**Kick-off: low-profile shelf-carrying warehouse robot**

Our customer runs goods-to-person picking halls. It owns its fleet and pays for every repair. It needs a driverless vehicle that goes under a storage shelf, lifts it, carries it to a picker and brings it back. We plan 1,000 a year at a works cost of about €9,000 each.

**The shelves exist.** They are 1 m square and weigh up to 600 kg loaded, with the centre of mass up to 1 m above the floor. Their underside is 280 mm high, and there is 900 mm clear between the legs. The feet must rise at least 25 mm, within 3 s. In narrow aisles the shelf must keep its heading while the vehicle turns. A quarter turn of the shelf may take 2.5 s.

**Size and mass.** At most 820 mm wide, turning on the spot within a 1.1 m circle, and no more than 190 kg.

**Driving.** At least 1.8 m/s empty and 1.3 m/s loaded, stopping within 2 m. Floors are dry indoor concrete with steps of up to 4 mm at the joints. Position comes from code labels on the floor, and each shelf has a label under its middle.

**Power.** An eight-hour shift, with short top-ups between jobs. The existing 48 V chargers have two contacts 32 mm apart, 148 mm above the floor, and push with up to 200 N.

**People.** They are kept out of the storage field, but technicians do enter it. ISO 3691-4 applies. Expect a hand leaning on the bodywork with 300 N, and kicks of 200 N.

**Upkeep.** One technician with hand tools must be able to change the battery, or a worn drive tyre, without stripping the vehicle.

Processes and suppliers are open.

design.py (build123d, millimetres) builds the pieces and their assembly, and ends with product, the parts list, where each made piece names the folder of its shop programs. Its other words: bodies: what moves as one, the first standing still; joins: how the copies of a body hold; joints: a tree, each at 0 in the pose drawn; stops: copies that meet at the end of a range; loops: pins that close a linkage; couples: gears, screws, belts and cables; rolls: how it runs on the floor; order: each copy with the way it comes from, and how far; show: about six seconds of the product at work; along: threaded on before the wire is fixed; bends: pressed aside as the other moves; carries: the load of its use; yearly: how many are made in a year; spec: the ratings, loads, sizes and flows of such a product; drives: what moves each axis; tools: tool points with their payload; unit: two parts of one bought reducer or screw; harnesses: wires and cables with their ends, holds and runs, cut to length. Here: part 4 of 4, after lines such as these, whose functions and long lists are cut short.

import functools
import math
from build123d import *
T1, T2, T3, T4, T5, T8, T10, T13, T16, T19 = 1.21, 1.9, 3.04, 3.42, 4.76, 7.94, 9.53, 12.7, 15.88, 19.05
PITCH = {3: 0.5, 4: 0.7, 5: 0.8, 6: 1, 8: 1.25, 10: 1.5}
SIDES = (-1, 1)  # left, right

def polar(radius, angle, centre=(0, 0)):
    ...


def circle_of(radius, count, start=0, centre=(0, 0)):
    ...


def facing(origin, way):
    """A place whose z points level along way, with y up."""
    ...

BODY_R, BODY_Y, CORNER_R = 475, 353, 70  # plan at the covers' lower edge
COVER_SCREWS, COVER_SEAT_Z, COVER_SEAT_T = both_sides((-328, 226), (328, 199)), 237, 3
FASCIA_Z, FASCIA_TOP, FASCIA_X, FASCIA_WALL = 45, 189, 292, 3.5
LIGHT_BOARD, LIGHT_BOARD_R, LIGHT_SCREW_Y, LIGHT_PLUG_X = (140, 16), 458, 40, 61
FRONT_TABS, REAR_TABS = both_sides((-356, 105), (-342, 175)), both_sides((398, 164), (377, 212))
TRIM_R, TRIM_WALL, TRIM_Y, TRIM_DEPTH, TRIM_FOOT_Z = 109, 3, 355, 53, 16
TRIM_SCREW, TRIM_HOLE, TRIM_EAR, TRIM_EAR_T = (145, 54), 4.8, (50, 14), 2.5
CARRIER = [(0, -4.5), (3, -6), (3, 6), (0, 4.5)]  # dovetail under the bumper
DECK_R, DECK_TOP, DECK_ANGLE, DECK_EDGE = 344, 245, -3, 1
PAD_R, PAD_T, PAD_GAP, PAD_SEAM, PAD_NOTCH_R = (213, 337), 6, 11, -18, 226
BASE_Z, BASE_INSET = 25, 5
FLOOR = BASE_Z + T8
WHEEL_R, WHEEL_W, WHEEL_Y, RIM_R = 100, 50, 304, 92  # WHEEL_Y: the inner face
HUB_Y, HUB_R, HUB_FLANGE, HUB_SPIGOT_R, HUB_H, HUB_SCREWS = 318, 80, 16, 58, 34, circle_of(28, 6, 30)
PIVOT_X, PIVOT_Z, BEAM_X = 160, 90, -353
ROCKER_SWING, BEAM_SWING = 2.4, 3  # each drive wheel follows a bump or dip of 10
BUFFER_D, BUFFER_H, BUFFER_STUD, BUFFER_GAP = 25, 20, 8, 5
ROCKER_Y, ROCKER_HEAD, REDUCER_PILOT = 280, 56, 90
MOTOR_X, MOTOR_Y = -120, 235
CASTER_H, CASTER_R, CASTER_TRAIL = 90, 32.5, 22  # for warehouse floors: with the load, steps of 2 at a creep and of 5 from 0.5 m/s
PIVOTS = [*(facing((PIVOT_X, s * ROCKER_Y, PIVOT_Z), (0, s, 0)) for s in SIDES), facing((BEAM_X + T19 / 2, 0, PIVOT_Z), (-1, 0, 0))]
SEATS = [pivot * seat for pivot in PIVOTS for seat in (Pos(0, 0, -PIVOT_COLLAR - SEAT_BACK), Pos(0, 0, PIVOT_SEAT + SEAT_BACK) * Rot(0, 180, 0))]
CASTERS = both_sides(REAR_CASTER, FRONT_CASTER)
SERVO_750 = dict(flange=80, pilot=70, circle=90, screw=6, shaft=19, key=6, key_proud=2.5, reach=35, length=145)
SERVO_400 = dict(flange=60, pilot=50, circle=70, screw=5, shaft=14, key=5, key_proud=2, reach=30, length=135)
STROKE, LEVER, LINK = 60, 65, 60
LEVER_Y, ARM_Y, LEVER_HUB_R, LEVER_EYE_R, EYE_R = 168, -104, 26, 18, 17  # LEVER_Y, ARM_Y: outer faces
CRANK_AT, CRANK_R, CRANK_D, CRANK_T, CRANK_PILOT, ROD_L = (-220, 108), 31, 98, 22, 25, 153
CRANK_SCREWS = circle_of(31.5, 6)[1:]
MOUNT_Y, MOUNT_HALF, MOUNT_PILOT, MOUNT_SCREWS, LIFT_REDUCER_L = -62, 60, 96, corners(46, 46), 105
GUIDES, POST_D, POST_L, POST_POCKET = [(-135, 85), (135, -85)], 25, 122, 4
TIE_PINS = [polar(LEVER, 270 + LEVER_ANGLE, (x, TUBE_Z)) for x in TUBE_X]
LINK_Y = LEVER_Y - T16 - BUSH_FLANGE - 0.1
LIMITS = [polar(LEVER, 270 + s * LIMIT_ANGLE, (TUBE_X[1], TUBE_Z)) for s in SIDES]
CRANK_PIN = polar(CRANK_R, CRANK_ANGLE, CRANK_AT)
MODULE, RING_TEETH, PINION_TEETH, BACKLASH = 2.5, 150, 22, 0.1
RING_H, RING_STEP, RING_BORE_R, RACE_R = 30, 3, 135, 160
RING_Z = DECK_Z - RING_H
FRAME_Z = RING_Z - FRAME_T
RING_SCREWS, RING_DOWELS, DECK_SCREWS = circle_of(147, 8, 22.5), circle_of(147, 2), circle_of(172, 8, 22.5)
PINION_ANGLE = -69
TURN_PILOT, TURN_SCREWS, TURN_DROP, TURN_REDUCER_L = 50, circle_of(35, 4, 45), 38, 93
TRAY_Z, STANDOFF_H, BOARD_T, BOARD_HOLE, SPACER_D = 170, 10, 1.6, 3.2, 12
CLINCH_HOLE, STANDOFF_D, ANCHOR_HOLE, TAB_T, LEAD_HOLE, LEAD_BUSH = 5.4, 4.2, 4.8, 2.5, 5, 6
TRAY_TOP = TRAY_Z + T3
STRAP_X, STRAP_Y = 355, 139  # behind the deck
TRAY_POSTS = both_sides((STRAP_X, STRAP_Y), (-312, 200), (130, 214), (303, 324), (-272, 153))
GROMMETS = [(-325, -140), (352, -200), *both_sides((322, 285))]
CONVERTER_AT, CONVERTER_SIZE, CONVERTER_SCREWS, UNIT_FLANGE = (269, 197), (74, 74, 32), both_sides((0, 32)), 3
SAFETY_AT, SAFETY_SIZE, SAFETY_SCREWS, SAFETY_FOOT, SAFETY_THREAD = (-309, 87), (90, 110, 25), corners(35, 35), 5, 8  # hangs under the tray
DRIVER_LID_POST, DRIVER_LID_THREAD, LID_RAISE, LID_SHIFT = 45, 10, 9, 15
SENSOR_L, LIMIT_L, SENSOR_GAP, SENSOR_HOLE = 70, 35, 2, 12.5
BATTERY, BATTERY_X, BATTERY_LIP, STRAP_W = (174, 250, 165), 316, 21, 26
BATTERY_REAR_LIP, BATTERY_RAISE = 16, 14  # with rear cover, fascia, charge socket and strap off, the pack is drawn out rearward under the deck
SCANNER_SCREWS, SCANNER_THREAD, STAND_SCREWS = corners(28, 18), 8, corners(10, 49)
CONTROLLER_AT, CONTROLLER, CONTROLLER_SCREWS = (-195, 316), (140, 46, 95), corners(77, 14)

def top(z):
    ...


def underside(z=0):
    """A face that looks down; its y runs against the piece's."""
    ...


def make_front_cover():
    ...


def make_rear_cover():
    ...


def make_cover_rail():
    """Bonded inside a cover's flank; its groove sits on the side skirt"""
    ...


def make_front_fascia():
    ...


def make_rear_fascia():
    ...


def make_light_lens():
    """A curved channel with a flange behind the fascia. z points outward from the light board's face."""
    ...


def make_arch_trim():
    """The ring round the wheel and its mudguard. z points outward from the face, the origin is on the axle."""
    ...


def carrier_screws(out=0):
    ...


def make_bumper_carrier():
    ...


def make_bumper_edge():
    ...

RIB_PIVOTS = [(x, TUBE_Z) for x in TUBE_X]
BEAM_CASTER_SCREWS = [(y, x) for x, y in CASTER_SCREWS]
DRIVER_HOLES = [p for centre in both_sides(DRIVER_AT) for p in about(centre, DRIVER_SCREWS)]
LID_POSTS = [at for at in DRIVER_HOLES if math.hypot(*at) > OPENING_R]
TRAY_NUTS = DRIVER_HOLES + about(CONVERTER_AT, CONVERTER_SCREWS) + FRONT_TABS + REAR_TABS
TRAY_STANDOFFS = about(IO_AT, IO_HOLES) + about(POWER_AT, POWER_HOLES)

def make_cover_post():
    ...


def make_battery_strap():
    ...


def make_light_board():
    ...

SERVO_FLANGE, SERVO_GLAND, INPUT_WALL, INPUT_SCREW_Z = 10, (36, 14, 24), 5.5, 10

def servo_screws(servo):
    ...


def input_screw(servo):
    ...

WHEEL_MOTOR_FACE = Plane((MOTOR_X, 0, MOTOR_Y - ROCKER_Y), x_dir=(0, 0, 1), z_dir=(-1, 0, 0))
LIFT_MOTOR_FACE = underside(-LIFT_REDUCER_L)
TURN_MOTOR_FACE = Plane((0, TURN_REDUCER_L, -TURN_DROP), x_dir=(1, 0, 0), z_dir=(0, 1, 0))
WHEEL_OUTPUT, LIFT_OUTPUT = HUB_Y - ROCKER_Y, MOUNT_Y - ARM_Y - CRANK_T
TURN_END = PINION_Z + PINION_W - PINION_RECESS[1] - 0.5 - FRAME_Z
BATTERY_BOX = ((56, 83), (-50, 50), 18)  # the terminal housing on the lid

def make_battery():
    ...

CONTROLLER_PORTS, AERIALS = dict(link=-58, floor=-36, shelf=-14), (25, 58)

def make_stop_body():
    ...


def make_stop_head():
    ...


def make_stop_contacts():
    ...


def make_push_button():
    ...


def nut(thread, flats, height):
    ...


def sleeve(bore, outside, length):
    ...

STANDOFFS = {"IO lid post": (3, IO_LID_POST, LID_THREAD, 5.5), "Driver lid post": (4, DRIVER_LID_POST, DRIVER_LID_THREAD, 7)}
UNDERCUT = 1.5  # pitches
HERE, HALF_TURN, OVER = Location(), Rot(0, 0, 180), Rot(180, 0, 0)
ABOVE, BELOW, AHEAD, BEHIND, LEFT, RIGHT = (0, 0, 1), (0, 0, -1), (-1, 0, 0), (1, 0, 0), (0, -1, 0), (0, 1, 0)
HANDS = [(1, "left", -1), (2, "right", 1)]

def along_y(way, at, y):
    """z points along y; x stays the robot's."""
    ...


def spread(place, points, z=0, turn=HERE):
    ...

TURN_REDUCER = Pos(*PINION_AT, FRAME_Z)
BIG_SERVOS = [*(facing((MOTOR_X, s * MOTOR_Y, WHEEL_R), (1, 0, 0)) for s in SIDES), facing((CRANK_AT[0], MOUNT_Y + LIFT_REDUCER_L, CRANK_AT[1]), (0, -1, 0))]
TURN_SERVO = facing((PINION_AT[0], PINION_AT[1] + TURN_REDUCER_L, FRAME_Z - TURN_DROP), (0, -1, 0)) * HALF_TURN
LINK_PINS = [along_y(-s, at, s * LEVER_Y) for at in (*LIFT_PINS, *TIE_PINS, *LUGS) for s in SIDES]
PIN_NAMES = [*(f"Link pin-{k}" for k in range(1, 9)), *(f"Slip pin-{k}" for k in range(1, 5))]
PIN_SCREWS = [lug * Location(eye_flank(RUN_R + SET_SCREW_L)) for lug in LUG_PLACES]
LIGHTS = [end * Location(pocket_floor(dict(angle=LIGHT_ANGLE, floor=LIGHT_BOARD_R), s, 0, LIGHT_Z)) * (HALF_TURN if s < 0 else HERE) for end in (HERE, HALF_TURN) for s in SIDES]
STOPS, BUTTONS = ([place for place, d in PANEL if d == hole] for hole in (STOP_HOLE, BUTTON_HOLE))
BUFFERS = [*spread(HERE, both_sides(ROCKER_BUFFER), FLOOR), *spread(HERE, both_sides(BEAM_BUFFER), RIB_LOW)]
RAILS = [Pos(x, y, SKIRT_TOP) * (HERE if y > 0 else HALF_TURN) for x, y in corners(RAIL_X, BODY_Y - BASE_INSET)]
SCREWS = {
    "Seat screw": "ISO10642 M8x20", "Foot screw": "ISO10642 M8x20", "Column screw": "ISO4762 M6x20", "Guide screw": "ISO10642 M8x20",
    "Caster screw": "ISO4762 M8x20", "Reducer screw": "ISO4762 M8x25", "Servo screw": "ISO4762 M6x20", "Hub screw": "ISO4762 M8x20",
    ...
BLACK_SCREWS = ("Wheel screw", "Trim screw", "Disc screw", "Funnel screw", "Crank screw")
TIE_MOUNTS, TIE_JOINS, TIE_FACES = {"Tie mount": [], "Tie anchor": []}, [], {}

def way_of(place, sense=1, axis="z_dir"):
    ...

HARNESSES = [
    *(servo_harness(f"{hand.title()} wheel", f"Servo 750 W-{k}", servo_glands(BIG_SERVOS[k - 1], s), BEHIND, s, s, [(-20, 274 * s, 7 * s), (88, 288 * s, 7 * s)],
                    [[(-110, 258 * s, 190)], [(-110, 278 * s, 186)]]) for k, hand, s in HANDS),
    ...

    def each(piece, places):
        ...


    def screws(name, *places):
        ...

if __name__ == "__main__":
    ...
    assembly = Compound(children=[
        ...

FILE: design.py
        *screws("Driver screw", spread(HERE, [at for at in DRIVER_HOLES if at not in LID_POSTS], TRAY_TOP + UNIT_FLANGE)),  # Driver screw
        Pos(BATTERY_X, 0, FLOOR + T3) * make_battery(),  # Battery-1
        Pos(STRAP_X, 0, TRAY_TOP) * make_battery_strap(),  # Battery strap-1

        *each(make_bumper_carrier(), [HALF_TURN, HERE]),  # Bumper carrier
        *screws("Bumper screw", [end * Location(place) for end in (HALF_TURN, HERE) for place in carrier_screws(CARRIER[1][0])]),  # Bumper screw
        *each(make_bumper_edge(), [HALF_TURN, HERE]),  # Bumper edge
        *each(make_arch_trim(), [facing((0, s * TRIM_Y, WHEEL_R), (0, s, 0)) for s in SIDES]),  # Arch trim
        *screws("Trim screw", [along_y(s, (x * TRIM_SCREW[0], TRIM_SCREW[1]), s * (BODY_Y - BASE_INSET + TRIM_EAR_T)) for s in SIDES for x in SIDES]),  # Trim screw
        HERE * make_front_fascia(),  # Front fascia-1
        HALF_TURN * make_rear_fascia(),  # Rear fascia-1
        *screws("Fascia screw", spread(HERE, FRONT_TABS + REAR_TABS, TRAY_TOP + TAB_T)),  # Fascia screw
        *each(make_light_lens(), LIGHTS),  # Light lens
        *each(make_light_board(), [light * Pos(0, 0, -BOARD_T) for light in LIGHTS]),  # Light board
        *screws("Light screw", *(spread(light, circle_of(LIGHT_SCREW_Y, 2), -BOARD_T, OVER) for light in LIGHTS)),  # Light screw
        *each(make_stop_body(), STOPS),  # Stop button body
        *each(make_stop_head(), STOPS),  # Stop button head
        *each(sleeve(22, 29, 6), [place * Pos(0, 0, -FASCIA_WALL - 6) for place in STOPS]),  # Stop button nut
        *each(make_stop_contacts(), STOPS),  # Stop button contacts
        *each(make_push_button(), BUTTONS),  # Push button
        *each(nut(16, 18, 3), [place * Pos(0, 0, -FASCIA_WALL - 3) for place in BUTTONS]),  # Push button nut
        *each(make_cover_post(), spread(HERE, COVER_SCREWS, TRAY_TOP)),  # Cover post
        *screws("Cover post screw", spread(HERE, COVER_SCREWS, TRAY_Z, OVER)),  # Cover post screw
        HERE * make_front_cover(),  # Front cover-1
        HALF_TURN * make_rear_cover(),  # Rear cover-1
        *each(make_cover_rail(), RAILS),  # Cover rail
        *each(sleeve(6.4, 12, 1.6), spread(HERE, COVER_SCREWS, COVER_SEAT_Z + COVER_SEAT_T)),  # Cover washer
        *screws("Cover screw", spread(HERE, COVER_SCREWS, COVER_SEAT_Z + COVER_SEAT_T + 1.6)),  # Cover screw
    ])


# ---------------------------------------------------------------- product

def copies(name, *numbers):
    return [f"{name}-{n}" for n in numbers]


def run(name, last, first=1):
    return copies(name, *range(first, last + 1))


def share(name, count, k):
    """The kth set of so many copies."""
    return run(name, count * k, count * (k - 1) + 1)


def made(material, finish, *names):
    return {name: {"folder": name.lower().replace(" ", "_"), "material": material, "finish": finish} for name in names}


def bought(title, material, finish, grams, **more):
    return {"bought": title, "material": material, "finish": finish, "grams": grams, **more}


def threads(points, size, depth, on, male=False, pitch=None):
    return [{"male": male, "d": size, "pitch": pitch or PITCH[size], "from": list(on.from_local_coords((x, y, 0))), "to": list(on.from_local_coords((x, y, -depth)))}
            for x, y in points]


def adapter_threads(servo, face):
    return threads(servo_screws(servo), servo["screw"], 14, face)


def standoff(size, length, thread, flats, grams):
    undercut = UNDERCUT * PITCH[size]
    return bought(f"male-female hexagon standoff M{size} x {length} + {thread}, {flats} across flats, brass", "brass", "brass", grams,
                  threads=threads(CENTRE, size, thread - undercut, top(-undercut), True) + threads(CENTRE, size, thread, top(length)))


def put(names, way=None, travel=40):
    step = {"put": [names] if isinstance(names, str) else names}
    return {**step, "from": list(way), "travel": travel} if way else step


def group(name, *steps):
    return {"group": name, "steps": list(steps)}


def hinge(name, on, at, axis, **more):
    return {"name": name, "type": "hinge", "on": on, "moves": name, "at": list(at), "axis": list(axis), **more}


def at_y(at, y=0):
    return [at[0], y, at[1]]


CENTRE = [(0, 0)]
BIG_SERVO = "servo motor 48 V 750 W 3000 rpm 2.39 N m, 80 flange, with 17-bit encoder and 24 V spring brake"
SMALL_SERVO = "servo motor 48 V 400 W 3000 rpm 1.27 N m, 60 flange, with 17-bit encoder and 24 V spring brake"
WHEEL_GEARBOX = "right-angle planetary reducer 15:1, flange output in taper roller bearings, 5 kN radial, sealed"
LIFT_GEARBOX = "planetary reducer 120:1, size 110, flange output, 300 N m, 9 kN radial, sealed"
TURN_GEARBOX = "right-angle planetary reducer 30:1, size 60, keyed 16 mm shaft, sealed"
SLEWING_RING = "four-point slewing bearing 270 x 380 x 30, sealed, outer gear module 2.5 x 150"
BALL_JOINT = "spherical plain bearing GE20 UK, 20 x 35 x 16, PTFE lined"
CASTER = "AGV twin-wheel swivel castor 65 x 22, polyurethane, height 90, plate 92 x 64, 250 kg"
STOP_BUTTON = "emergency stop button 22 mm with yellow collar, 30 mm head, twist release, 2 NC"
PUSH_BUTTON = "black panel push button 16 mm, momentary, flush, 3 A"
BLACK = "#1c1c1e paint"

PIECES = {
    **made("structural steel S355", BLACK, "Base plate", "Long rib", "Cross rib", "Rocker", "Rocker pad", "Caster beam", "Beam pad", "Lift mount", "Mount foot",
           "Lift frame", "Frame lug"),
    **made("mild steel S235", BLACK, "Rim bar", "Side skirt", "Fascia stop", "Battery tray"),
    **made("structural steel S355", "zinc steel", "Bearing seat", "Torque tube", "Bell crank", "Drive arm", "Lift link", "Tie rod", "Connecting rod"),
    **made("mild steel S235", "zinc steel", "Camera bridge", "Scanner stand", "Socket stand", "Battery strap", "Crank guard", "Pinion guard"),
    **made("alloy steel 42CrMo4", "blackened steel", "Pivot shaft", "Stub shaft", "Crank", "Rod pin"),
    **made("case-hardening steel 16MnCr5", "bright steel", "Link pin", "Slip pin", "Pinion"),
    **made("hardened shaft steel", "bright steel", "Guide post"),
    **made("aluminium 6061-T6", "aluminium", "Guide column", "Tray post", "Cover post"),
    **made("aluminium 6061-T6", BLACK, "Wheel hub", "Wheel rim"),
    **made("aluminium 6061-T6", "#38393b paint", "Deck"),
    **made("aluminium 5052-H32", "#3c3e3c paint", "Inner disc"),
    **made("aluminium 5052-H32", BLACK, "Hub cap"),
    **made("aluminium 5052-H32", "aluminium", "Electronics tray", "Power lid", "Driver lid", "IO lid"),
    **made("aluminium 6063-T6", "black anodised aluminium", "Bumper carrier"),
    **made("ABS", "#f0d018 plastic", "Front cover", "Rear cover"),
    **made("ABS", "#18181a plastic", "Front fascia", "Rear fascia", "Arch trim", "Cover rail"),
    **made("ABS", "#34363e plastic", "Camera well"),
    **made("PA6-GF30 V0", "#18181a plastic", "Charge funnel"),
    **made("PC", "#2428b8 plastic", "Light lens"),
    **made("TPU", "black rubber", "Tyre"),
    **made("rubber NBR", "black rubber", "Deck pad"),
    **made("copper", "silver", "Charge contact"),
    **made("FR4", "green", "Power board", "IO board", "Light board"),
    "Servo 750 W": bought(BIG_SERVO, "aluminium", "black paint", 2750),
    "Servo 750 W rotor": bought(BIG_SERVO, "steel", "bright steel", 350),
    "Servo 400 W": bought(SMALL_SERVO, "aluminium", "black paint", 1450),
    "Servo 400 W rotor": bought(SMALL_SERVO, "steel", "bright steel", 170),
    "Wheel reducer": bought(WHEEL_GEARBOX, "aluminium", "aluminium", 2700, threads=adapter_threads(SERVO_750, WHEEL_MOTOR_FACE)),
    "Wheel reducer input": bought(WHEEL_GEARBOX, "steel", "bright steel", 400, threads=threads(CENTRE, 5, INPUT_WALL, input_screw(SERVO_750))),
    "Wheel reducer output": bought(WHEEL_GEARBOX, "steel", "bright steel", 1200, threads=threads(HUB_SCREWS, 8, 11, top(WHEEL_OUTPUT))),
    "Lift reducer": bought(LIFT_GEARBOX, "steel", "aluminium", 4400, threads=adapter_threads(SERVO_750, LIFT_MOTOR_FACE)),
    "Lift reducer input": bought(LIFT_GEARBOX, "steel", "bright steel", 260, threads=threads(CENTRE, 5, INPUT_WALL, input_screw(SERVO_750))),
    "Lift reducer output": bought(LIFT_GEARBOX, "steel", "bright steel", 1400, threads=threads(CRANK_SCREWS, 8, 12.8, top(LIFT_OUTPUT))),
    "Turn reducer": bought(TURN_GEARBOX, "aluminium", "aluminium", 1300, threads=adapter_threads(SERVO_400, TURN_MOTOR_FACE) + threads(TURN_SCREWS, 6, 14, top(0))),
    "Turn reducer input": bought(TURN_GEARBOX, "steel", "bright steel", 200, threads=threads(CENTRE, 5, INPUT_WALL, input_screw(SERVO_400))),
    "Turn reducer output": bought(TURN_GEARBOX, "steel", "bright steel", 200, threads=threads(CENTRE, 5, 14, top(TURN_END))),
    "Slewing inner ring": bought(SLEWING_RING, "steel", "bright steel", 4700),
    "Slewing gear ring": bought(SLEWING_RING, "steel", "bright steel", 6000, threads=threads(DECK_SCREWS, 8, RING_H - RING_STEP, top(RING_H))),
    "Caster plate": bought(CASTER, "steel", "zinc steel", 420),
    "Caster fork": bought(CASTER, "steel", "zinc steel", 320),
    "Caster wheels": bought(CASTER, "polyurethane", "dark grey plastic", 360),
    "Battery": bought("LiFePO4 battery pack 48 V 30 Ah, 60 A (120 A for 10 s), with BMS, thermistors, main switch, 60 A fuse, handle and a switched, fused charge port",
                      "steel", "#284878 paint", 14000),
    "Servo driver": bought("dual-axis servo driver 48 V, 2 x 20 A (50 A peak), CANopen Safety, two-channel safe stop 1 and safe torque off, limit inputs, 24 V brake outputs",
                           "aluminium", "dark grey paint", 450),
    "Converter": bought("potted DC-DC converter 36-60 V to 24 V, 10 A, with leads", "aluminium", "aluminium", 300),
    "Safety controller": bought("two-channel safety controller 24 V 3 W, PL d, CANopen Safety, for stop buttons, two 8.2 kohm edges and a scanner, with ramp monitoring",
                                "PC", "yellow plastic", 220, threads=threads(SAFETY_SCREWS, 4, SAFETY_THREAD, top(0))),
    "Controller": bought("fanless AGV controller 24 V 12 W with inertial sensor, Wi-Fi, CAN and two PoE camera ports", "aluminium", "aluminium", 700,
                         threads=threads([(x, 0) for x in AERIALS], 6, 6, top(CONTROLLER[2]), pitch=0.7)),
    "Aerial": bought("Wi-Fi stub aerial, SMA", "ABS", "black plastic", 8, threads=threads(CENTRE, 6, 5, top(0), True, 0.7)),
    "Camera": bought("code-reading camera with ring light, PoE 3 W", "aluminium", "aluminium", 190),
    "Laser scanner": bought("2D safety laser scanner 80 x 80 x 95, PL d, 24 V 6 W, 5 m protective field, switched fields, two self-testing stop outputs",
                            "aluminium", "black paint", 800, threads=threads(SCANNER_SCREWS, 4, SCANNER_THREAD, underside())),
    "Speaker": bought("voice annunciator loudspeaker 52 x 52, 24 V 2 W", "ABS", "black plastic", 105),
    "Limit sensor": bought("short-body inductive sensor M12 x 1 x 35, 4 mm, PNP, 24 V", "brass", "nickel", 18, threads=threads(CENTRE, 12, LIMIT_L, top(0), True, 1)),
    "Zero sensor": bought("inductive proximity sensor M12 x 1, 4 mm, PNP, 24 V, for steel only", "brass", "nickel", 30, threads=threads(CENTRE, 12, SENSOR_L, top(0), True, 1)),
    "Bumper edge": bought("pressure-sensitive safety edge 24 x 14, 8.2 kohm, cut to length", "rubber EPDM", "black rubber", 330),
    "Stop button body": bought(STOP_BUTTON, "pa6", "yellow plastic", 14, threads=threads(CENTRE, 22, 13, top(0), True, 1.5)),
    "Stop button head": bought(STOP_BUTTON, "pa6", "red plastic", 9),
    "Stop button nut": bought(STOP_BUTTON, "pa6", "grey plastic", 4, threads=threads(CENTRE, 22, 6, top(6), pitch=1.5)),
    "Stop button contacts": bought(STOP_BUTTON, "pa6", "grey plastic", 28),
    "Push button": bought(PUSH_BUTTON, "aluminium", "black paint", 12, threads=threads(CENTRE, 16, 15, top(0), True, 1)),
    "Push button nut": bought(PUSH_BUTTON, "brass", "nickel", 2.4, threads=threads(CENTRE, 16, 3, top(3), pitch=1)),
    "Buffer": bought("rubber buffer 25 x 20, 80 Shore A, 300 N/mm, with one steel stud M6 x 8", "rubber", "black rubber", 20,
                     threads=threads(CENTRE, 6, BUFFER_STUD, top(0), True)),
    "Earth strap": bought("antistatic trailing strap, conductive rubber with a wire core, 25 wide, cut to length", "rubber", "black rubber", 8),
    **{name: bought("flanged composite bush 20 x 23 x 16.5, flange 30", "mild steel strip with sintered bronze and PTFE lining", "tin-plated steel", 16)
       for name in ("Link bush", "Tube bush", "Pivot bush")},
    "Guide bush": bought("wrapped composite bush 25 x 28 x 25", "mild steel strip with sintered bronze and PTFE lining", "tin-plated steel", 23),
    "Spherical bearing": bought(BALL_JOINT, "bearing steel", "bright steel", 33),
    "Spherical bearing ball": bought(BALL_JOINT, "bearing steel", "bright steel", 32),
    "Rod washer": bought("large or penny washer ISO7093 M8, 24 x 2, zinc steel", "steel", "zinc steel", 6.2),
    "Shim ring": bought("shim ring 20 x 28 x 1.5, steel, DIN 988", "steel", "bright steel", 3.5),
    "Circlip": bought("shaft circlip DIN 471 20 x 1.2, groove 19 x 1.3", "spring steel", "blackened spring steel", 1.3),
    "Key": bought("parallel key DIN6885 A 5 x 5 x 22, steel C45", "steel C45", "bright steel", 4.1),
    "Pinion washer": bought("large or penny washer M5, 20 x 1.2, zinc steel", "steel", "zinc steel", 2.8),
    "Grommet": bought("rubber grommet for a 20 mm hole, 20 x 15, 3 mm panel", "rubber", "black rubber", 2.2, flexible=True),
    "Tie mount": bought("self-adhesive cable tie mount 12.5 x 12.5", "pa6", "white plastic", 0.3),
    "Tie anchor": bought("push-in cable tie mount 12.5 x 12.5 for a 4.8 hole, 3 mm panel", "pa6", "white plastic", 0.4),
    "IO lid post": standoff(*STANDOFFS["IO lid post"], 4.45),
    "Driver lid post": standoff(*STANDOFFS["Driver lid post"], 16.2),
    "Ring dowel": {"bought": "ISO2338 8x20"},
    "Caster nut": {"bought": "ISO4032 M8"},
    "Sensor nut": {"bought": "ISO4035 M12x1"},
    "Contact nut": {"bought": "ISO4032 M6", "material": "brass", "finish": "brass"},
    **{name: {"bought": "ISO7089 M6"} for name in ("Cover washer", "Earth washer")},
    "Clinch nut": {"bought": "CLINCH M4"},
    "Standoff": {"bought": "STANDOFF M3x10"},
    **{name: {"bought": size, "finish": "blackened steel" if name in BLACK_SCREWS else "zinc steel"} for name, size in SCREWS.items()},
}
PIECES["Long rib"]["threads"] = threads(LIMITS, 12, T13, top(T13), pitch=1)


def pins(*numbers):
    return [PIN_NAMES[k - 1] for k in numbers] + copies("Circlip", *numbers)


def rod_end(k):
    return [f"{name}-{k}" for name in ("Rod pin", "Shim ring", "Spherical bearing ball", "Rod washer", "Rod screw")]


BODIES = {
    "chassis": ["Base plate-1"],
    **{f"{hand} rocker": [*(f"{name}-{k}" for name in ("Rocker", "Rocker pad", "Pivot shaft", "Caster plate", "Wheel reducer", "Servo 750 W")),
                          *share("Caster screw", 4, k), *share("Reducer screw", 4, k), *share("Servo screw", 4, k)]
       for k, hand, _ in HANDS},
    **{f"{hand} wheel": [*(f"{name}-{k}" for name in ("Wheel reducer output", "Wheel hub", "Wheel rim", "Tyre", "Hub cap")),
                         *share("Hub screw", 6, k), *share("Wheel screw", 6, k), *share("Hub cap screw", 3, k)] for k, hand, _ in HANDS},
    **{f"{hand} rotor": [f"Servo 750 W rotor-{k}", f"Wheel reducer input-{k}", f"Input screw-{k}"] for k, hand, _ in HANDS},
    "caster beam": ["Caster beam-1", "Pivot shaft-3", *run("Beam pad", 2), *copies("Caster plate", 3, 4), *run("Caster bolt", 8), *run("Caster nut", 8)],
    **{f"caster swivel {k}": [f"Caster fork-{k}"] for k in range(1, 5)},
    **{f"caster wheel {k}": [f"Caster wheels-{k}"] for k in range(1, 5)},
    "lift rotor": ["Servo 750 W rotor-3", "Lift reducer input-1", "Input screw-3"],
    "lift crank": ["Lift reducer output-1", "Crank-1", *run("Crank screw", 5), *rod_end(1)],
    "connecting rod": ["Connecting rod-1", *run("Spherical bearing", 2)],
    "front levers": ["Torque tube-1", "Drive arm-1", *share("Bell crank", 2, 1), *share("Tube bush", 2, 1), *pins(1, 2, 5, 6), *rod_end(2)],
    "rear levers": ["Torque tube-2", *share("Bell crank", 2, 2), *share("Tube bush", 2, 2), *pins(3, 4, 7, 8)],
    **{f"lift link {k}": [f"Lift link-{k}", *copies("Link bush", k, k + 8)] for k in range(1, 5)},
    **{f"{hand} tie rod": [f"Tie rod-{k}", *copies("Link bush", k + 4, k + 6)] for k, hand, _ in HANDS},
    "lift frame": ["Lift frame-1", "Slewing inner ring-1", "Turn reducer-1", "Servo 400 W-1", *run("Frame lug", 4), *run("Guide post", 2), *run("Guide screw", 2),
                   *run("Ring dowel", 2), *run("Ring screw", 8), *run("Turn reducer screw", 4), *run("Turn servo screw", 4), *pins(9, 10, 11, 12),
                   *run("Pin screw", 4), "Pinion guard-1", *share("Guard screw", 2, 2), "Zero sensor-1", *copies("Sensor nut", 3, 4)],
    "turn rotor": ["Servo 400 W rotor-1", "Turn reducer input-1", "Input screw-4"],
    "pinion": ["Turn reducer output-1", "Key-1", "Pinion-1", "Pinion washer-1", "Pinion screw-1"],
    "turntable": ["Slewing gear ring-1", "Deck-1", "Camera well-1", "Inner disc-1", "Zero target screw-1", *run("Deck pad", 4), *run("Deck screw", 8), *run("Disc screw", 4)],
}

PIN_SEATS = [*run("Bell crank", 4), *run("Bell crank", 4)]
BUSH_SEATS = [*run("Lift link", 4), *run("Tie rod", 2), *run("Tie rod", 2), *run("Lift link", 4)]
JOINS = [
    # MAG fillet welds
    *([name, "Base plate-1", "weld"] for name in (*run("Long rib", 2), *run("Cross rib", 3), *run("Rim bar", 2), *run("Side skirt", 4), *run("Fascia stop", 4), "Battery tray-1")),
    *([rib, cross, "weld"] for rib in run("Long rib", 2) for cross in run("Cross rib", 3)),
    *([f"Rocker pad-{k}", f"Rocker-{k}", "weld"] for k in (1, 2)),
    *([pad, "Caster beam-1", "weld"] for pad in run("Beam pad", 2)),
    *([crank, f"Torque tube-{k}", "weld"] for k in (1, 2) for crank in share("Bell crank", 2, k)),
    *([lug, "Lift frame-1", "weld"] for lug in run("Frame lug", 4)),
    ["Drive arm-1", "Torque tube-1", "weld"], ["Lift mount-1", "Mount foot-1", "weld"],
    *([f"Pivot shaft-{k}", name, "press"] for k, name in enumerate(("Rocker-1", "Rocker-2", "Caster beam-1"), 1)),
    *([f"Pivot bush-{k}", f"Bearing seat-{k}", "press"] for k in range(1, len(SEATS) + 1)),
    ["Rod pin-1", "Crank-1", "press"], ["Rod pin-2", "Drive arm-1", "press"],
    *([f"Link pin-{k}", name, "press"] for k, name in enumerate(PIN_SEATS, 1)),
    *([f"Link bush-{k}", name, "press"] for k, name in enumerate(BUSH_SEATS, 1)),
    *([bush, f"Torque tube-{k}", "press"] for k in (1, 2) for bush in share("Tube bush", 2, k)),
    *([ball, "Connecting rod-1", "press"] for ball in run("Spherical bearing", 2)),
    *([bush, f"Guide column-{k}", "press"] for k in (1, 2) for bush in copies("Guide bush", k, k + 2)),
    *([dowel, "Lift frame-1", "press"] for dowel in run("Ring dowel", 2)),
    *([name, "Electronics tray-1", "press"] for name in run("Clinch nut", len(TRAY_NUTS)) + run("Standoff", len(TRAY_STANDOFFS))),
    *([f"Circlip-{k}", name, "snap"] for k, name in enumerate(PIN_NAMES, 1)),
    *([name, "Electronics tray-1", "snap"] for name in run("Grommet", len(GROMMETS))),
    *([f"Tyre-{k}", f"Wheel rim-{k}", "overmould"] for k in (1, 2)),
    *([f"Bumper edge-{k}", f"Bumper carrier-{k}", "snap"] for k in (1, 2)),
    *([pad, "Deck-1", "glue"] for pad in run("Deck pad", 4)),
    *([lens, name, "glue"] for k, name in enumerate(("Front fascia-1", "Rear fascia-1"), 1) for lens in share("Light lens", 2, k)),
    *([rail, name, "glue"] for k, name in enumerate(("Front cover-1", "Rear cover-1"), 1) for rail in share("Cover rail", 2, k)),
    *TIE_JOINS,
]

JOINTS = [
    # On a level floor rockers and beam stand still; they swing over bumps, or with the robot off the floor.
    *(hinge(f"{hand} rocker", "chassis", (PIVOT_X, s * (ROCKER_Y + T19 / 2), PIVOT_Z), RIGHT, range=[-ROCKER_SWING, ROCKER_SWING], holds_by="load") for _, hand, s in HANDS),
    hinge("caster beam", "chassis", (BEAM_X, 0, PIVOT_Z), BEHIND, range=[-BEAM_SWING, BEAM_SWING], holds_by="load"),
    *(hinge(f"{hand} wheel", f"{hand} rocker", (0, s * ROCKER_Y, WHEEL_R), LEFT) for _, hand, s in HANDS),
    *(hinge(f"{hand} rotor", f"{hand} rocker", (MOTOR_X, s * MOTOR_Y, WHEEL_R), BEHIND) for _, hand, s in HANDS),
    *(hinge(f"caster swivel {k}", on, (*at, CASTER_H - 10), ABOVE)
      for k, (on, at) in enumerate(zip(("left rocker", "right rocker", "caster beam", "caster beam"), CASTERS), 1)),
    *(hinge(f"caster wheel {k}", f"caster swivel {k}", (x + CASTER_TRAIL, y, CASTER_R), LEFT) for k, (x, y) in enumerate(CASTERS, 1)),
    {"name": "lift", "type": "slide", "on": "chassis", "moves": "lift frame", "at": [*GUIDES[0], FRAME_Z], "axis": list(ABOVE), "range": [0, STROKE]},
    hinge("front levers", "chassis", at_y(RIB_PIVOTS[0]), RIGHT),
    hinge("rear levers", "chassis", at_y(RIB_PIVOTS[1]), RIGHT),
    *(hinge(f"lift link {k}", "front levers" if k < 3 else "rear levers", (LINK_PINS[k - 1] * Pos(0, 0, 25)).position, RIGHT) for k in range(1, 5)),
    *(hinge(f"{hand} tie rod", "front levers", at_y(TIE_PINS[0], s * (LINK_Y - 8)), RIGHT) for _, hand, s in HANDS),
    hinge("lift crank", "chassis", at_y(CRANK_AT, MOUNT_Y), LEFT),
    hinge("connecting rod", "lift crank", at_y(CRANK_PIN, ARM_Y - 10), RIGHT),  # its two spherical bearings also tilt
    hinge("lift rotor", "chassis", BIG_SERVOS[2].position, LEFT),
    hinge("turntable", "lift frame", (0, 0, RING_Z + RING_H / 2), ABOVE),
    hinge("pinion", "lift frame", TURN_REDUCER.position, ABOVE),
    hinge("turn rotor", "lift frame", TURN_SERVO.position, LEFT),
]

LOOPS = [
    *({"between": [f"lift link {k}", "lift frame"], "at": list((LINK_PINS[k + 7] * Pos(0, 0, 25)).position), "axis": list(RIGHT)} for k in range(1, 5)),
    *({"between": [f"{hand} tie rod", "rear levers"], "at": at_y(TIE_PINS[1], s * (LINK_Y - 8)), "axis": list(RIGHT)} for _, hand, s in HANDS),
    {"between": ["connecting rod", "front levers"], "at": at_y(TIE_PINS[0], ARM_Y - 10), "axis": list(RIGHT)},
]


def pivot_steps(k):
    """Presses a pivot shaft in and caps it with its bushed seats."""
    steps = [put(f"Pivot shaft-{k}", way_of(PIVOTS[k - 1], -1), 45)]
    for n, sense in ((2 * k - 1, -1), (2 * k, 1)):
        way = way_of(PIVOTS[k - 1], sense)
        steps += [group(f"seat {n}", put(f"Bearing seat-{n}"), put(f"Pivot bush-{n}", way_of(SEATS[n - 1]), 20)), put(f"@seat {n}", way, 20)]
    return steps


def caster_steps(k):
    caster = put([f"Caster plate-{k}", f"Caster fork-{k}", f"Caster wheels-{k}"], BELOW)
    if k < 3:
        return [caster, put(share("Caster screw", 4, k), BELOW)]
    return [caster, put(share("Caster bolt", 4, k - 2), ABOVE),
            *({"put": [name], "path": [[0, 0, -9.8], [0, y, 0]]} for name, (_, y) in zip(share("Caster nut", 4, k - 2), BEAM_CASTER_SCREWS))]


def servo_steps(k):
    way = way_of(BIG_SERVOS[k - 1], -1)
    return [put([f"Servo 750 W-{k}", f"Servo 750 W rotor-{k}"], way, 50), put(share("Servo screw", 4, k), way, 160), put(f"Input screw-{k}", ABOVE, 50)]


def unit(name, k=1):
    return [f"{name}-{k}", f"{name} input-{k}", f"{name} output-{k}"]


def pin_steps(k):
    place = LINK_PINS[k - 1]
    return [put(PIN_NAMES[k - 1], way_of(place, -1), 39), put(f"Circlip-{k}", way_of(place), 5)]


def pin_screw_step(k):
    return put(f"Pin screw-{k}", way_of(PIN_SCREWS[k - 1]), 20)


def lug_steps(k):
    place = LINK_PINS[k + 7]
    return [{"put": [f"Slip pin-{k}"], "path": [way_of(place, -48), [0, 0, 80]]}, pin_screw_step(k),
            {"put": [f"Circlip-{k + 8}"], "path": [way_of(place, 7), [math.copysign(43, place.position.X), 0, 0], [0, 0, 80]]}]


def fascia_steps(k, name, buttons):
    steps = [put(name), put(mounts_on(name), BEHIND if k == 1 else AHEAD)]
    for n in (2 * k - 1, 2 * k):
        inward = way_of(LIGHTS[n - 1], -1)
        steps += [put(f"Light lens-{n}", inward), put(f"Light board-{n}", inward), put(share("Light screw", 2, n), inward)]
    stop = STOPS[k - 1]
    steps += [put([f"Stop button body-{k}", f"Stop button head-{k}"], way_of(stop)), put(f"Stop button nut-{k}", way_of(stop, -1)),
              put(f"Stop button contacts-{k}", way_of(stop, -1))]
    for n in buttons:
        steps += [put(f"Push button-{n}", way_of(BUTTONS[n - 1])), put(f"Push button nut-{n}", way_of(BUTTONS[n - 1], -1))]
    return steps


def mounts_on(name, up=None):
    return [mount for mount, on, _ in TIE_JOINS if on == name and up in (None, TIE_FACES[mount])]


ORDER = [
    put("Base plate-1"), put(run("Cross rib", 3), ABOVE), put(run("Long rib", 2), ABOVE), put("Battery tray-1", ABOVE), put(run("Side skirt", 4), ABOVE),
    put("Rim bar-1", ABOVE, 60), put("Rim bar-2", ABOVE, 60), put(run("Fascia stop", 4), ABOVE),
    put(run("Buffer", len(BUFFERS)), ABOVE), put("Earth strap-1", ABOVE, 60), put("Earth washer-1", ABOVE), put("Earth screw-1", ABOVE),
    group("linkage",
          put("Torque tube-1"), put("Drive arm-1", LEFT, 100), put("Bell crank-1", LEFT), put("Bell crank-2", RIGHT), put("Tube bush-1", LEFT), put("Tube bush-2", RIGHT),
          put("Rod pin-2", RIGHT), {"put": ["Shim ring-2"], "path": [[0, -19, 0], [0, 0, -60]]},
          group("rod", put("Connecting rod-1"), *(put([f"Spherical bearing-{k}", f"Spherical bearing ball-{k}"], LEFT) for k in (1, 2))),
          {"put": ["@rod"], "path": [[0, -19, 0], [0, 0, -70]]}, put("Rod washer-2", LEFT, 10), put("Rod screw-2", LEFT, 70),
          *(step for k, _, s in HANDS for step in (group(f"tie {k}", put(f"Tie rod-{k}"), put(copies("Link bush", k + 4, k + 6), (0, s, 0))),
                                                   put(f"@tie {k}", BELOW), *pin_steps(k + 4))),
          group("rear levers", put("Torque tube-2"), put("Bell crank-3", LEFT), put("Bell crank-4", RIGHT), put("Tube bush-3", LEFT), put("Tube bush-4", RIGHT)),
          put("@rear levers", ABOVE, 60), *pin_steps(7), *pin_steps(8),
          *(step for k in range(1, 5) for step in (group(f"link {k}", put(f"Lift link-{k}"), put(copies("Link bush", k, k + 8), way_of(LINK_PINS[k - 1], -1))),
                                                   put(f"@link {k}", ABOVE, 80), *pin_steps(k)))),
    put("@linkage", ABOVE, 200), put(copies("Stub shaft", 1, 3), LEFT), put(copies("Stub shaft", 2, 4), RIGHT),
    put(copies("Stub screw", 1, 2, 5, 6), LEFT), put(copies("Stub screw", 3, 4, 7, 8), RIGHT),
    group("lift drive", put("Mount foot-1"), put("Lift mount-1", ABOVE), put(unit("Lift reducer"), RIGHT, 80), put(run("Mount screw", 4), RIGHT, 120), *servo_steps(3),
          group("crank", put("Crank-1"), put("Rod pin-1", RIGHT, 50)), put("@crank", LEFT), put(run("Crank screw", 5), LEFT), put("Shim ring-1", LEFT)),
    {"put": ["@lift drive"], "path": [[0, 18, 0], [0, 0, 200]]}, put(run("Foot screw", 6), BELOW), put("Rod washer-1", LEFT), put("Rod screw-1", LEFT),
    put("Crank guard-1", ABOVE, 130), put(share("Guard screw", 2, 1), AHEAD),
    put(run("Limit sensor", 2), LEFT), put(run("Sensor nut", 2), LEFT, 60),
    *(step for k, hand, s in HANDS for step in (
        group(f"{hand} drive", put(f"Rocker-{k}"), put(f"Rocker pad-{k}", (0, -s, 0)), *pivot_steps(k), *caster_steps(k),
              put(unit("Wheel reducer", k), (0, -s, 0), 60), put(share("Reducer screw", 4, k), (0, -s, 0), 110), *servo_steps(k)),
        put(f"@{hand} drive", ABOVE, 220), put(share("Seat screw", 4, k), BELOW),
        put(f"Wheel hub-{k}", (0, s, 0), 60), put(share("Hub screw", 6, k), (0, s, 0), 60),
        group(f"{hand} wheel", put(f"Wheel rim-{k}"), {"put": [f"Tyre-{k}"], "in_place": "poured"}),  # the melt is injected round the rim, and fills its grooves and holes
        put(f"@{hand} wheel", (0, s, 0), 70), put(share("Wheel screw", 6, k), (0, s, 0)), put(f"Hub cap-{k}", (0, s, 0)), put(share("Hub cap screw", 3, k), (0, s, 0)))),
    group("beam", put("Caster beam-1"), put(run("Beam pad", 2), BELOW), *pivot_steps(3), *caster_steps(3), *caster_steps(4)),
    put("@beam", ABOVE, 200), put(share("Seat screw", 4, 3), BELOW),
    group("cameras", put("Camera bridge-1"), put(mounts_on("Camera bridge-1"), ABOVE),
          put("Camera-2", BELOW, 150), put(share("Camera screw", 2, 2), BELOW, 150), put("Camera-1", ABOVE),
          put(share("Camera screw", 2, 1), ABOVE, 60)),
    put("@cameras", ABOVE, 200),
    group("scanner", put("Scanner stand-1"), put("Laser scanner-1", ABOVE), put(run("Scanner screw", 4), BELOW, 80)), put("@scanner", ABOVE, 150),
    put(["Controller-1", "Speaker-1"], ABOVE, 150), put(run("Floor screw", 16), ABOVE, 200), put(run("Aerial", 2), ABOVE),
    put(mounts_on("Base plate-1"), ABOVE), put(mounts_on("Scanner stand-1") + mounts_on("Long rib-2"), RIGHT),
    group("lift frame", put("Lift frame-1"), put(run("Frame lug", 4), BELOW), put(run("Guide post", 2), BELOW), put(run("Guide screw", 2), ABOVE),
          put(unit("Turn reducer"), BELOW, 60), put(run("Turn reducer screw", 4), ABOVE), put(["Servo 400 W-1", "Servo 400 W rotor-1"], RIGHT),
          put(run("Turn servo screw", 4), RIGHT, 150), put("Input screw-4", BELOW),
          put("Key-1", (*polar(1, PINION_ANGLE + 180), 0), 10), put("Pinion-1", ABOVE),
          put("Pinion washer-1", ABOVE), put("Pinion screw-1", ABOVE), put(run("Ring dowel", 2), ABOVE), put("Pinion guard-1", LEFT, 90), put(share("Guard screw", 2, 2), LEFT),
          group("zero sensor", put("Zero sensor-1"), put("Sensor nut-3", BELOW)), put("@zero sensor", ABOVE, 50), put("Sensor nut-4", BELOW)),
    *(step for k in (1, 2) for step in (group(f"column {k}", put(f"Guide column-{k}"), put(f"Guide bush-{k}", ABOVE, 60), put(f"Guide bush-{k + 2}", ABOVE)),
                                        put(f"@column {k}", ABOVE, 200))),
    put("@lift frame", ABOVE, 160), *(step for k in range(1, 5) for step in lug_steps(k)), put(run("Column screw", 8), ABOVE, 200),
    put(["Slewing inner ring-1", "Slewing gear ring-1"], ABOVE), put(run("Ring screw", 8), ABOVE, 50),
    put(run("Tray post", len(TRAY_POSTS)), ABOVE, 200), put(run("Post foot screw", len(TRAY_POSTS)), BELOW),
    group("tray", put("Electronics tray-1"), put(run("Clinch nut", len(TRAY_NUTS)), BELOW), put(run("Standoff", 8), BELOW), put(run("Grommet", len(GROMMETS)), ABOVE),
          *(put(mounts_on("Electronics tray-1", up), up) for up in (ABOVE, BELOW)), put(["IO board-1", "Power board-1"], ABOVE),
          put(run("IO lid post", 4) + share("Board screw", 4, 2), ABOVE), put("Converter-1", ABOVE), put("Safety controller-1", BELOW), put(run("Unit screw", 6), ABOVE),
          put(run("Servo driver", 2), ABOVE), put(run("Driver screw", 2) + run("Driver lid post", len(LID_POSTS)), ABOVE),
          put(run("Cover post", 4), ABOVE), put(run("Cover post screw", 4), BELOW)),
    put("@tray", ABOVE, 100), put(run("Tray screw", len(TRAY_POSTS), 3), ABOVE),
    {"put": ["Battery-1"], "path": [[0, 0, BATTERY_RAISE], [280, 0, 0]]}, {"put": ["Battery strap-1"], "path": [[0, 0, BATTERY_BOX[2] + 2], [150, 0, 0]]},
    put(mounts_on("Battery-1") + mounts_on("Servo driver-1"), ABOVE), put(run("Tray screw", 2), ABOVE, 60),
    group("charge socket", put("Charge funnel-1"), put(run("Charge contact", 2), BEHIND, 60), put(run("Contact nut", 2), AHEAD), put("Socket stand-1", AHEAD),
          put(run("Funnel screw", 2), BEHIND, 50), put(copies("Contact nut", 3, 4), AHEAD)),
    put("@charge socket", ABOVE, 150), put(run("Socket stand screw", 2), ABOVE, 160),
    *(step for k, _, s in HANDS for step in (put(f"Arch trim-{k}", (0, s, 0), 70), put(share("Trim screw", 2, k), (0, s, 0)))),
    *(step for k, end, way in ((1, HALF_TURN, AHEAD), (2, HERE, BEHIND)) for step in (
        put(f"Bumper carrier-{k}", way, 380),
        *(put(name, way_of(end * Location(place)), 20) for name, place in zip(share("Bumper screw", 7, k), carrier_screws())),
        put(f"Bumper edge-{k}", way, 380))),
    group("front fascia", *fascia_steps(1, "Front fascia-1", (1, 2, 3))), put("@front fascia", AHEAD, 220),
    group("rear fascia", *fascia_steps(2, "Rear fascia-1", (4,))), put("@rear fascia", BEHIND, 220), put(run("Fascia screw", 8), ABOVE, 80),
    put("IO lid-1", ABOVE), put(run("Board screw", 4), ABOVE),
    group("deck", put("Deck-1"), put(run("Deck pad", 4), ABOVE), put("Zero target screw-1", BELOW)), put("@deck", ABOVE), put(run("Deck screw", 8), ABOVE),
    put("Camera well-1", ABOVE), put("Inner disc-1", ABOVE), put(run("Disc screw", 4), ABOVE),

    {"put": ["Power lid-1"], "path": [[0, 0, LID_RAISE], [-LID_SHIFT, 0, 0], [0, -260, 0]]}, {"put": ["Driver lid-1"], "path": [[0, 0, LID_RAISE], [0, 160, 0]]},
    put(run("Lid screw", len(LID_POSTS)), ABOVE),
    *(step for k, end in enumerate(("Front", "Rear"), 1) for step in (
        group(f"cover {k}", put(f"{end} cover-1"), put(f"Cover rail-{2 * k - 1}", RIGHT), put(f"Cover rail-{2 * k}", LEFT)), put(f"@cover {k}", ABOVE, 220))),
    put(run("Cover washer", 4), ABOVE), put(run("Cover screw", 4), ABOVE),
]

product = {
    "name": "Low-profile lifting warehouse AGV",
    "yearly": 1000,
    "pieces": PIECES,
    "bodies": BODIES,
    "joins": JOINS,
    "joints": JOINTS,
    "loops": LOOPS,
    "stops": [*({"joint": f"{hand} rocker", "at": s * ROCKER_SWING, "between": [f"Rocker-{k}", "Base plate-1"]} for k, hand, _ in HANDS for s in SIDES),
              *({"joint": "caster beam", "at": -s * BEAM_SWING, "between": [f"Beam pad-{k}", f"Long rib-{k}"]} for k, _, s in HANDS)],
    "bends": [[f"Buffer-{k}", name] for k, name in enumerate((*run("Rocker", 2), *run("Beam pad", 2)), 1)],
    "couples": [
        *({"follows": f"{hand} rotor", "drive": f"{hand} wheel", "ratio": 15 * s, "between": [f"Wheel reducer input-{k}", f"Wheel reducer output-{k}"], "unit": True}
          for k, hand, s in HANDS),
        {"follows": "lift rotor", "drive": "lift crank", "ratio": 120, "between": ["Lift reducer input-1", "Lift reducer output-1"], "unit": True},
        {"follows": "pinion", "drive": "turntable", "ratio": -RING_TEETH / PINION_TEETH, "between": ["Pinion-1", "Slewing gear ring-1"]},
        {"follows": "turn rotor", "drive": "pinion", "ratio": 30, "between": ["Turn reducer input-1", "Turn reducer output-1"], "unit": True},
    ],
    # The lift's force is that at the hardest point of its stroke, less the friction of its bushes.
    # Its driver limits the motor to 2.55 N m, which is 275 N m and 8.9 kN at the reducer's output.
    # Towards the ends of the stroke it lowers that limit, to 1.0 N m with the deck lowered and 0.48 N m with it raised.
    "drives": [
        *({"joint": f"{hand} wheel", "by": [f"Servo 750 W-{k}", f"Servo 750 W rotor-{k}"], "rated": 33, "peak": 80, "speed": 1200, "brake": True} for k, hand, _ in HANDS),
        {"joint": "lift", "by": ["Servo 750 W-3", "Servo 750 W rotor-3"], "rated": 7100, "peak": 8500, "speed": 30, "brake": True},
        {"joint": "turntable", "by": ["Servo 400 W-1", "Servo 400 W rotor-1"], "rated": 220, "peak": 440, "speed": 88, "brake": True},
    ],
    "rolls": {"along": list(AHEAD), "wheels": [*([f"{hand} wheel", f"Tyre-{k}"] for k, hand, _ in HANDS), *([f"caster wheel {k}", f"Caster wheels-{k}"] for k in range(1, 5))]},
    "tools": [{"on": "Deck-1", "at": [0, 0, DECK_TOP + PAD_T], "payload_kg": 600}],
    "carries": [{"on": run("Deck pad", 4), "newtons": 5900}],
    "harnesses": HARNESSES,
    "order": ORDER,
    "show": [{"move": {"roll": 250}, "seconds": 1.2}, {"light": True, "seconds": 0.2}, {"move": {"lift": STROKE}, "seconds": 2}, {"move": {"turntable": 90}, "seconds": 1.3},
             {"move": {"roll": 500}, "seconds": 1.2}, {"move": {"lift": 0}, "seconds": 2}],
    "spec": {"size": [976, 732, 251], "grams": 150000, "volts": 48, "run_hours": 8,
             # An emergency stop with the shelf, the charger's push, a kick, and a hand that leans on a cover
             "loads": [{"on": "Deck-1", "newtons": 1300, "way": list(AHEAD)}, {"on": "Charge funnel-1", "newtons": 200, "way": list(AHEAD)},
                       {"on": "Front fascia-1", "newtons": 200, "way": list(BEHIND)}, {"on": "Front cover-1", "newtons": 300, "way": list(BELOW)}]},
}
